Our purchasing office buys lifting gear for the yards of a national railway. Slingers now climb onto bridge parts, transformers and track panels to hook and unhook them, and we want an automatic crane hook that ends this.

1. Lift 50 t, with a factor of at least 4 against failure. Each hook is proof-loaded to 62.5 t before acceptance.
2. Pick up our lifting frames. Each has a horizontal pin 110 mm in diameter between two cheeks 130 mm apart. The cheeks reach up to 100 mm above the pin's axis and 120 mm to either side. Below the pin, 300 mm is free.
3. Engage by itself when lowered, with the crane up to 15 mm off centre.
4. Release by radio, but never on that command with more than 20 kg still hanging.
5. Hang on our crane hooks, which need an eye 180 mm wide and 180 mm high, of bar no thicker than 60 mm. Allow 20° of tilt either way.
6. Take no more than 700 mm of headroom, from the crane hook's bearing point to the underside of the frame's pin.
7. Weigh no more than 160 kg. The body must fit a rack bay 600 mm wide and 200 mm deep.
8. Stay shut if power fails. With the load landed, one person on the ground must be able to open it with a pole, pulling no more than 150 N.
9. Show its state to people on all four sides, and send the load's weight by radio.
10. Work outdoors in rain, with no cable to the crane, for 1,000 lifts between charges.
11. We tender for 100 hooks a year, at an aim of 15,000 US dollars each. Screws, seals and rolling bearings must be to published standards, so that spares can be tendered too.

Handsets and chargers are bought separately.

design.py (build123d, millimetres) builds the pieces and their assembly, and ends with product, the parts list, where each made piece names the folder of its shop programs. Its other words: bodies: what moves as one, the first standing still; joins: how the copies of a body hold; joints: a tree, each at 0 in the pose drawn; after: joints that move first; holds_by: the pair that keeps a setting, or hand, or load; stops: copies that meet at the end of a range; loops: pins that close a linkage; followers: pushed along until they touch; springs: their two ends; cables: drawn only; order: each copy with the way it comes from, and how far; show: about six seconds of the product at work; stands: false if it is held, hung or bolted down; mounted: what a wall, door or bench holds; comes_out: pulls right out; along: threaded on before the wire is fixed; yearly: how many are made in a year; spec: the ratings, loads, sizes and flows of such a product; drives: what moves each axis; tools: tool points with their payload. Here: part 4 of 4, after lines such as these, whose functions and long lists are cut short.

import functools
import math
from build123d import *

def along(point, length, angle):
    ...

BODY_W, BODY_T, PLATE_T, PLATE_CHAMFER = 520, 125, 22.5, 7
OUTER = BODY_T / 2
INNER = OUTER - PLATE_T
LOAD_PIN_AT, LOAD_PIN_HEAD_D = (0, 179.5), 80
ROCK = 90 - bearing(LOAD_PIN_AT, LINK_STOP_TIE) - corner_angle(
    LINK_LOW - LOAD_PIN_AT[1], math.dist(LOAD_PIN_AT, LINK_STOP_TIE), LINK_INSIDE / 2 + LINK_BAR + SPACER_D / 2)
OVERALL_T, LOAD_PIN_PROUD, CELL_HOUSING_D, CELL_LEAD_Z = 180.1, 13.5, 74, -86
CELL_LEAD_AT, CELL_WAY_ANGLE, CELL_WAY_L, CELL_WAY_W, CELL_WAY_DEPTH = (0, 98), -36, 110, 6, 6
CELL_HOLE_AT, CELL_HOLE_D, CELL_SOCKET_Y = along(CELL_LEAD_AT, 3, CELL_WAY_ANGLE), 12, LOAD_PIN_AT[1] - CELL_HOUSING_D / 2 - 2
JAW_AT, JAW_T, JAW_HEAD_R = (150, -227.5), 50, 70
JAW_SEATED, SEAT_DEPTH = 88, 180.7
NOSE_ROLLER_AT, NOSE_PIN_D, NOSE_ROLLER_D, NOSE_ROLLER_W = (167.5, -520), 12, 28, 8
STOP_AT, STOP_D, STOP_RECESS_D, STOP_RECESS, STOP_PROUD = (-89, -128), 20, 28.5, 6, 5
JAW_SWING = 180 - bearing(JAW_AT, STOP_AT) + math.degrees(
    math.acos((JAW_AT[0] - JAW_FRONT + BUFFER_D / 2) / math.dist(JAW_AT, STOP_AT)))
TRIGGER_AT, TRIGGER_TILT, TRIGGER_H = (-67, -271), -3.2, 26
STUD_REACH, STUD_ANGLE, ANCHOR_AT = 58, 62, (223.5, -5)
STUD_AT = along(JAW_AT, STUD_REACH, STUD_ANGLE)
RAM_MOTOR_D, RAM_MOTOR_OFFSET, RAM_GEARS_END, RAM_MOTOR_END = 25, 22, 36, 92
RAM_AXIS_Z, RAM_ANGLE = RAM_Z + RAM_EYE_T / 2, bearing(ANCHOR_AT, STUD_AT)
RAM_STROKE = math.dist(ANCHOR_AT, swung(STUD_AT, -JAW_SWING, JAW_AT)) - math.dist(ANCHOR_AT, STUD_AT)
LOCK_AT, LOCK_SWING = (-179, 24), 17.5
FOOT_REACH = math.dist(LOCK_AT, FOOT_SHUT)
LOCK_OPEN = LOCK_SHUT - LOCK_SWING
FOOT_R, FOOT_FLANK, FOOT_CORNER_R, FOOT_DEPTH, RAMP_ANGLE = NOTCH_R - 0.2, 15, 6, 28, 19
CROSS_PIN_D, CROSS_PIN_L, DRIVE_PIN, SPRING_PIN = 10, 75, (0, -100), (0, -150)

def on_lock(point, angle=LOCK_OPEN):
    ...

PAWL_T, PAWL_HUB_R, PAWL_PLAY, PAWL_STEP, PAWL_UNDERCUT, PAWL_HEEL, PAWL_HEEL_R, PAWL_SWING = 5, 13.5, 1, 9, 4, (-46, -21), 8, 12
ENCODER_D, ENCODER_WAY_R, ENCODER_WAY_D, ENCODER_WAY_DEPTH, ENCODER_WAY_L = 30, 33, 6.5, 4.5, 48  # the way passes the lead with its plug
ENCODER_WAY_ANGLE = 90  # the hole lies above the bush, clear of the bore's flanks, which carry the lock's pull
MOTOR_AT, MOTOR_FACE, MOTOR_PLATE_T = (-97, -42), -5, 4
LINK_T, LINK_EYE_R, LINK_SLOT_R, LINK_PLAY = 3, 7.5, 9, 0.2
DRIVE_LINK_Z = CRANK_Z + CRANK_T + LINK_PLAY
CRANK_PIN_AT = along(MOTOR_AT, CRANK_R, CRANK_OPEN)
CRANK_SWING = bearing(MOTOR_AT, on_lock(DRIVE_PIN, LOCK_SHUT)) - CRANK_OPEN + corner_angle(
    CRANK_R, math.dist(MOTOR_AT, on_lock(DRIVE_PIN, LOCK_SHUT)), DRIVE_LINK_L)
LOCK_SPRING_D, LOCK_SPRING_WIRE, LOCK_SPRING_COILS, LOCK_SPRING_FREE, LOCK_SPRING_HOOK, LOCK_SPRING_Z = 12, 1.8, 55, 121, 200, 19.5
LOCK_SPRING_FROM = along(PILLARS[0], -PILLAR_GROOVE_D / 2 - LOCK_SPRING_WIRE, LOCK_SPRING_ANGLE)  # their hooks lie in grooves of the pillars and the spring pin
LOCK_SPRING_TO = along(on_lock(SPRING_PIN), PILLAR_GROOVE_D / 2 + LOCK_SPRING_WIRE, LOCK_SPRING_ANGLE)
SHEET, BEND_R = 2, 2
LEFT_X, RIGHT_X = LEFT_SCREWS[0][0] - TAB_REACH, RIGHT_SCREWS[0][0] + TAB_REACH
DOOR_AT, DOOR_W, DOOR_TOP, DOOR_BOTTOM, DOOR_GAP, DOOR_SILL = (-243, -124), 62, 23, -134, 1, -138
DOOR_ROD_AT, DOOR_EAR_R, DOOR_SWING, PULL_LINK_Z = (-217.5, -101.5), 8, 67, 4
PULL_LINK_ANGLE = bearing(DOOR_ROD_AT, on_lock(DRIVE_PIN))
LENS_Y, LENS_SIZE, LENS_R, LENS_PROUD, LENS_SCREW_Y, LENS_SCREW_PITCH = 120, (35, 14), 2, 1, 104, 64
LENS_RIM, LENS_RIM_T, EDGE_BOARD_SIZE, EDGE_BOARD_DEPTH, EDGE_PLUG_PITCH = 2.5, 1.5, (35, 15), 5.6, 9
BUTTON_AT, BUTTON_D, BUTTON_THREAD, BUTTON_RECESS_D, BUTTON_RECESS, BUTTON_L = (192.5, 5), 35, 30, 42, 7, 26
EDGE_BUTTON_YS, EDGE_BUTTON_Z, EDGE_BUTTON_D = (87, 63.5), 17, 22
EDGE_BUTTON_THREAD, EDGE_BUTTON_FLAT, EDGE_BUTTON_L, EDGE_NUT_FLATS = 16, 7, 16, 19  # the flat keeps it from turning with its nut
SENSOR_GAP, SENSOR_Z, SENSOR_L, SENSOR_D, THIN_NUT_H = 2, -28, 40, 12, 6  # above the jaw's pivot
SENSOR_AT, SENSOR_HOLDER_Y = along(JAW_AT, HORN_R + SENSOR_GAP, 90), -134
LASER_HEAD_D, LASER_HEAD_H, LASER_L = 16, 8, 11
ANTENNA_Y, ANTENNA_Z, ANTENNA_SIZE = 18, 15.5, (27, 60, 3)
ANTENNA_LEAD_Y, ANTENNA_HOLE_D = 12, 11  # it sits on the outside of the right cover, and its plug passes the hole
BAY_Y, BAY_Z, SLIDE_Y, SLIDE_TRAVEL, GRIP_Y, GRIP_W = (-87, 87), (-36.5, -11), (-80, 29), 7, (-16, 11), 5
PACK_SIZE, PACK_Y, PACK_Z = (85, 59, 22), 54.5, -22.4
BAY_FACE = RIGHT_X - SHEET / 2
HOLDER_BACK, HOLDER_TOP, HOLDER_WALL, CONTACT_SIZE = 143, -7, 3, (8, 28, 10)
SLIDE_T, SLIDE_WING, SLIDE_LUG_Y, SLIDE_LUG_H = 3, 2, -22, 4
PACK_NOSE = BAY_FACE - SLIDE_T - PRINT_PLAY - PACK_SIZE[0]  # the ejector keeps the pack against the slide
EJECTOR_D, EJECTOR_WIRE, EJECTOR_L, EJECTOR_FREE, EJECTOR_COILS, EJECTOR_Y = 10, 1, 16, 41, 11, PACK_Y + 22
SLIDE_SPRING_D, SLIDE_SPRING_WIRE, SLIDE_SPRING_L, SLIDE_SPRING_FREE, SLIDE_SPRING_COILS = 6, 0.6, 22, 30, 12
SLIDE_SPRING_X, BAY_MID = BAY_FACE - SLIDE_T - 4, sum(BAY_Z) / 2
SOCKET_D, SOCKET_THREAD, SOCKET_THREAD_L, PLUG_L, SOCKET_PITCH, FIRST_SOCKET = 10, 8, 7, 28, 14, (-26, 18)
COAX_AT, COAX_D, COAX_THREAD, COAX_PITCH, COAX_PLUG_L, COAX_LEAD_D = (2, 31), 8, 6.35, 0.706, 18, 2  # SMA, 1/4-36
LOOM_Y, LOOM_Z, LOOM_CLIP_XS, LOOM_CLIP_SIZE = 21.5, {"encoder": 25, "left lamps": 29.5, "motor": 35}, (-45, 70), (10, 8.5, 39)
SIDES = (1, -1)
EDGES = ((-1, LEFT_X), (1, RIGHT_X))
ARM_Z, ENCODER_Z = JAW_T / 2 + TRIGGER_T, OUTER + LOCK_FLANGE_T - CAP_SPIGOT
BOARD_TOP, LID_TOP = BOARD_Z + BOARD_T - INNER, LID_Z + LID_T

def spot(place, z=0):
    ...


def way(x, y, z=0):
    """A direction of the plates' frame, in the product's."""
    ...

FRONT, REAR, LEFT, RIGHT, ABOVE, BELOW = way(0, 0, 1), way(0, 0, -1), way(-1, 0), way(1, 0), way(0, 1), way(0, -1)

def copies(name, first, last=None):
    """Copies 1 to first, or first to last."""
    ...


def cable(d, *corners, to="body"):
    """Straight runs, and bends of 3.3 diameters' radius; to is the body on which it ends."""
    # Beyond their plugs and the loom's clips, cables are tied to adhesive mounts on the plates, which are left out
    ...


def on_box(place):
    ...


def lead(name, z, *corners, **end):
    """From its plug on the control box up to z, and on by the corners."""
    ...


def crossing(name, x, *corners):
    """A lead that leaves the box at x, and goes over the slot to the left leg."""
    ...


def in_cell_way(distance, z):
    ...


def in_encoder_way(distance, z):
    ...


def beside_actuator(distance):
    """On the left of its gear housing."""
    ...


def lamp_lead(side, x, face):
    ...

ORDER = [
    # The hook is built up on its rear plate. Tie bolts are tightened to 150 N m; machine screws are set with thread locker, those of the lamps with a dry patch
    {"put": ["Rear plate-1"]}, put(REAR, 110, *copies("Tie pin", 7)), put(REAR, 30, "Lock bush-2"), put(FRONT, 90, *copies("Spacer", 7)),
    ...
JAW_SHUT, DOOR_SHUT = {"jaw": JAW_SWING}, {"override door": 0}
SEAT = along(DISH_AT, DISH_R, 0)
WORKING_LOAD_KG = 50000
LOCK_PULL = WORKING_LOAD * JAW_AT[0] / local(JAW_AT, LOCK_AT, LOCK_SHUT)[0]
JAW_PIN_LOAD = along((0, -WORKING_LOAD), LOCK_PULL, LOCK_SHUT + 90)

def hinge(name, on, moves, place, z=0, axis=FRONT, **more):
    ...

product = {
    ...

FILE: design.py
    "joints": [
        hinge("rock", "body", "top link", LOAD_PIN_AT, axis=REAR, range=[-ROCK, ROCK], holds_by="load"),
        # The load's pin swings the jaw up and the lock catches it; unlocked, it is meant to fall open
        hinge("jaw", "body", "jaw", JAW_AT, axis=REAR, range=[0, JAW_SWING], holds_by="load"),
        hinge("trigger roller", "jaw", "trigger roller", TRIGGER_AT), hinge("nose roller", "jaw", "nose roller", NOSE_ROLLER_AT),
        hinge("actuator eye", "body", "actuator", ANCHOR_AT, RAM_AXIS_Z),
        {"name": "actuator", "type": "slide", "on": "actuator", "moves": "actuator rod", "at": spot(STUD_AT, RAM_AXIS_Z), "axis": way(*along((0, 0), 1, RAM_ANGLE)),
         "range": [0, RAM_STROKE]},
        hinge("pawl", "body", "pawl", STOP_AT, range=[-PAWL_SWING, 0]),
        hinge("crank", "body", "crank", MOTOR_AT, range=[0, CRANK_SWING], after={**JAW_SHUT, **DOOR_SHUT}),
        hinge("drive link", "crank", "drive link", CRANK_PIN_AT, DRIVE_LINK_Z + LINK_T / 2),
        hinge("lock", "body", "lock", LOCK_AT, range=[0, LOCK_SWING]),
        hinge("override door", "body", "override door", DOOR_AT, range=[0, DOOR_SWING], holds_by=["Door magnet-1", "Override door-1"]),
        hinge("pull link", "override door", "pull link", DOOR_ROD_AT, PULL_LINK_Z + LINK_T / 2),
        {"name": "battery slide", "type": "slide", "on": "body", "moves": "battery slide", "at": spot((BAY_FACE, 0), BAY_MID), "axis": BELOW, "range": [0, SLIDE_TRAVEL]},
        {"name": "battery", "type": "slide", "on": "body", "moves": "battery", "at": spot((PACK_NOSE, PACK_Y), PACK_Z), "axis": RIGHT, "range": [0, PACK_SIZE[0] + 10],
         "comes_out": True, "after": {"battery slide": SLIDE_TRAVEL}, "holds_by": ["Battery slide-1", "Battery-1"]},
    ],
    "stops": [
        {"joint": "rock", "at": ROCK, "between": ["Spacer-2", "Top link-1"]}, {"joint": "rock", "at": -ROCK, "between": ["Spacer-1", "Top link-1"]},
        {"joint": "jaw", "at": 0, "between": ["Jaw-1", "Spacer-7"]}, {"joint": "jaw", "at": JAW_SWING, "between": ["Jaw-1", "Buffer-1"]},
        {"joint": "crank", "at": 0, "between": ["Crank-1", "Stop screw-1"]},
        {"joint": "override door", "at": 0, "between": ["Override door-1", "Door catch-1"]},
        # The open door draws the lock's heel against Spacer-6; the shut lock's stop is Stop pin-1. Both lie just beyond the lock's range
        {"joint": "override door", "at": DOOR_SWING, "between": ["Pull link-1", "Cross pin-1"]},
        *[{"joint": "battery slide", "at": end, "between": ["Battery slide-1", "Battery holder-1"]} for end in (0, SLIDE_TRAVEL)],
        {"joint": "battery", "at": 0, "between": ["Battery-1", "Battery contacts-1"]},
    ],
    "followers": [{"joint": "pawl", "between": ["Pawl-1", "Spring pin-1", "Jaw-1"], "toward": 1}],
    "loops": [
        {"between": ["actuator rod", "jaw"], "at": spot(STUD_AT, RAM_AXIS_Z), "axis": FRONT},
        # The drive pin runs in the drive link's slot, and the lock's springs keep it at the slot's end. The crank goes 3 degrees beyond the shut lock, to its stop,
        # so that the link is slack under load, and the door can draw the pin down the slot wherever the crank stands.
        # Once the pawl holds the lock out, the crank runs back, and the next jaw that shuts is latched without the gearmotor
        {"between": ["drive link", "lock"], "at": spot(on_lock(DRIVE_PIN), DRIVE_LINK_Z + LINK_T / 2), "axis": FRONT},
        {"between": ["pull link", "lock"], "type": "slot", "at": spot(on_lock(DRIVE_PIN), PULL_LINK_Z + LINK_T / 2), "axis": FRONT, "along": way(*along((0, 0), 1, PULL_LINK_ANGLE))},
    ],
    # The lock's springs ask 1.7 N m of the crank, and its driver's current limit allows 3.6. To release, the actuator first lifts the jaw off the lock:
    # its current limit of 750 N does that with 15 kg on the jaw at most. The lock, not the actuator, carries the working load
    "drives": [{"joint": "crank", "by": ["Gearmotor-1", "Gearmotor shaft-1"], "rated": 3, "peak": 3.6, "speed": 80, "brake": False},
               {"joint": "actuator", "by": ["Actuator-1", "Actuator rod-1"], "rated": 500, "peak": 750, "speed": 20, "brake": False}],
    "tools": [{"on": "Jaw-1", "at": spot(SEAT), "payload_kg": WORKING_LOAD_KG}],
    "springs": [
        *[{"copy": name, "from": ["body", spot(LOCK_SPRING_FROM, side * LOCK_SPRING_Z)], "to": ["lock", spot(LOCK_SPRING_TO, side * LOCK_SPRING_Z)]}
          for name, side in zip(copies("Lock spring", 2), SIDES)],
        {"copy": "Ejector spring-1", "from": ["body", spot((PACK_NOSE - EJECTOR_L, EJECTOR_Y), PACK_Z)], "to": ["battery", spot((PACK_NOSE, EJECTOR_Y), PACK_Z)]},
        {"copy": "Slide spring-1", "from": ["body", spot((SLIDE_SPRING_X, SLIDE_LUG_Y - SLIDE_SPRING_L), BAY_MID)], "to": ["battery slide", spot((SLIDE_SPRING_X, SLIDE_LUG_Y), BAY_MID)]},
    ],

    # Rails: VBAT, 10.8 V from the pack, 6.4 A peak, behind a self-resetting fuse of 4 A on the control board, and another of 1 A for lamps and sensor;
    # a suppressor diode clamps it when the falling jaw drives the actuator with the pack out.
    # 3.3 V, 0.25 A, from the board's regulator. Every lead ends in a sealed plug on the box's lid.
    # Gearmotor: VBAT through a DRV8871 bridge that limits it to 1.5 A, by the "motor" lead (2 x 0.5 mm2). Its worm holds, so it has no brake.
    # Actuator: VBAT through a second DRV8871 that limits it to 2.7 A, by the "actuator" lead (5 x 0.34 mm2). The bridge is open at rest, and brakes the falling jaw.
    # The actuator's potentiometer starts the closing once the trigger has turned 50 degrees; the two drives never run together under load.
    # Encoder, potentiometer, load pin and jaw sensor have a switched supply, which is on only while they are read.
    # Encoder: 3.3 V and I2C, by the "encoder" lead. Load pin: 3.3 V and the HX711 amplifier, by the "load cell" lead.
    # Jaw sensor: VBAT, its NPN output to the processor, by the "sensor" lead. The three buttons: processor inputs, a lead each.
    # Lamps: VBAT and three low-side switches, 0.2 A a colour; a lead to each edge lamp, and on from there to its two strips.
    # Laser: 3.3 V and a low-side switch, by the "laser" lead. Radio: 3.3 V, with a coaxial lead to the antenna on the right cover.
    # The hook has no stop button: without power a lock that is in stays in. One pull at the override door draws it out, the pawl keeps it there, and the jaw falls.
    "cables": [
        lead("battery", 31.3, (PACK_NOSE - 4, PACK_Y, 31.3), (PACK_NOSE - 4, PACK_Y, PACK_Z + CONTACT_SIZE[2] / 2)),
        crossing("motor", 158, (MOTOR_AT[0], 47, LOOM_Z["motor"]), (MOTOR_AT[0], 47, MOTOR_FACE - 0.5)),
        crossing("encoder", 145, (-70, 48, 25), (-95, 48, 18), (-95, 0, 22), (-75, 0, 30), (-75, 16, 34), (-108, 34, 37),
                 in_encoder_way(ENCODER_WAY_L + 20, 37), in_encoder_way(ENCODER_WAY_L, 37), in_encoder_way(ENCODER_WAY_L - 12, INNER + 1.5),
                 in_encoder_way(-1, INNER + 1.5), *[(*along(LOCK_AT, radius, ENCODER_WAY_ANGLE), ENCODER_Z - 1.1) for radius in (ENCODER_WAY_R + 1.5, ENCODER_D / 2)]),
        crossing("left lamps", 142, (-139, 61, 12), (-205, LENS_Y, 0), (LEFT_X + SHEET / 2 + EDGE_BOARD_DEPTH, LENS_Y, 0)),
        lead("right lamps", 32, (169, -8, 32), (169, 104, 28), (204, LENS_Y, 0), (BAY_FACE - EDGE_BOARD_DEPTH, LENS_Y, 0)),
        *[lamp_lead(side, x, face) for side, x in EDGES for face in SIDES],
        lead("laser", 27, (160, LOOM_Y, 27), (120, LOOM_Y, 0), (LASER_HEAD_D / 2, LOOM_Y, 0)),
        lead("load cell", 33, (137.5, -32, 34), (137.5, 28, -2), in_cell_way(CELL_WAY_L + 4, -30), in_cell_way(CELL_WAY_L - 20, -INNER - 3.5), in_cell_way(0, -INNER - 3.5),
             in_cell_way(0, CELL_LEAD_Z), (0, CELL_SOCKET_Y - PLUG_L, CELL_LEAD_Z)),
        lead("sensor", 30, (SENSOR_AT[0], -100, 30), (SENSOR_AT[0], -100, SENSOR_Z), (SENSOR_AT[0], SENSOR_AT[1] + SENSOR_L, SENSOR_Z)),
        lead("actuator", 32, (186, -24, 36), beside_actuator(27), beside_actuator(RAM_MOTOR_D / 2), to="actuator"),
        lead("face button", 26.5, (170, 10, 26.5), (170, 105, 8), (BUTTON_AT[0], 105, 8), (*BUTTON_AT, 8), (*BUTTON_AT, OUTER - BUTTON_RECESS - BUTTON_L)),
        lead("sleep button", 30, (171, -4, 24), (185, EDGE_BUTTON_YS[0], EDGE_BUTTON_Z), (BAY_FACE + SHEET - EDGE_BUTTON_L, EDGE_BUTTON_YS[0], EDGE_BUTTON_Z)),
        lead("laser button", 27, (197, -37, 27), (202, 0, 24), (202, EDGE_BUTTON_YS[1], EDGE_BUTTON_Z), (BAY_FACE + SHEET - EDGE_BUTTON_L, EDGE_BUTTON_YS[1], EDGE_BUTTON_Z)),
        cable(COAX_LEAD_D, (*on_box(COAX_AT), LID_TOP + COAX_PLUG_L), (*on_box(COAX_AT), ANTENNA_Z), (198, -3, ANTENNA_Z), (210, ANTENNA_LEAD_Y, ANTENNA_Z),
              (RIGHT_X + SHEET / 2, ANTENNA_LEAD_Y, ANTENNA_Z)),
    ],
    "order": ORDER,
    "show": [
        {"move": {"jaw": JAW_SWING}, "seconds": 1.4}, {"move": {"crank": CRANK_SWING, **DOOR_SHUT}, "seconds": 1}, {"move": {"jaw": JAW_SEATED}, "seconds": 0.3},
        {"move": {"rock": 6}, "seconds": 0.5}, {"move": {"rock": 0}, "seconds": 0.5}, {"move": {"jaw": JAW_SWING}, "seconds": 0.3},
        {"move": {"crank": 0, **DOOR_SHUT}, "seconds": 1.2}, {"light": True, "seconds": 0.3}, {"move": {"jaw": 0}, "seconds": 1.2},
    ],
    "stands": False,
    "mounted": ["Top link-1"],
    "spec": {
        "size": [BODY_W, OVERALL_T, 1050], "grams": 142000, "volts": 10.8, "watts": 30,
        "work": [{"drive": "crank", "by": "motor", "out": "lock", "travel": LOCK_SWING, "newtons": 2000, "rated": 3000}],
        "loads": [{"on": "Jaw pin-1", "newtons": round(math.hypot(*JAW_PIN_LOAD)), "way": way(*JAW_PIN_LOAD)},
                  {"on": "Lock-1", "at": spot(on_lock((0, FOOT_R - FOOT_REACH))), "newtons": round(LOCK_PULL), "way": way(*along((0, 0), 1, LOCK_OPEN - 90))}],
    },
}
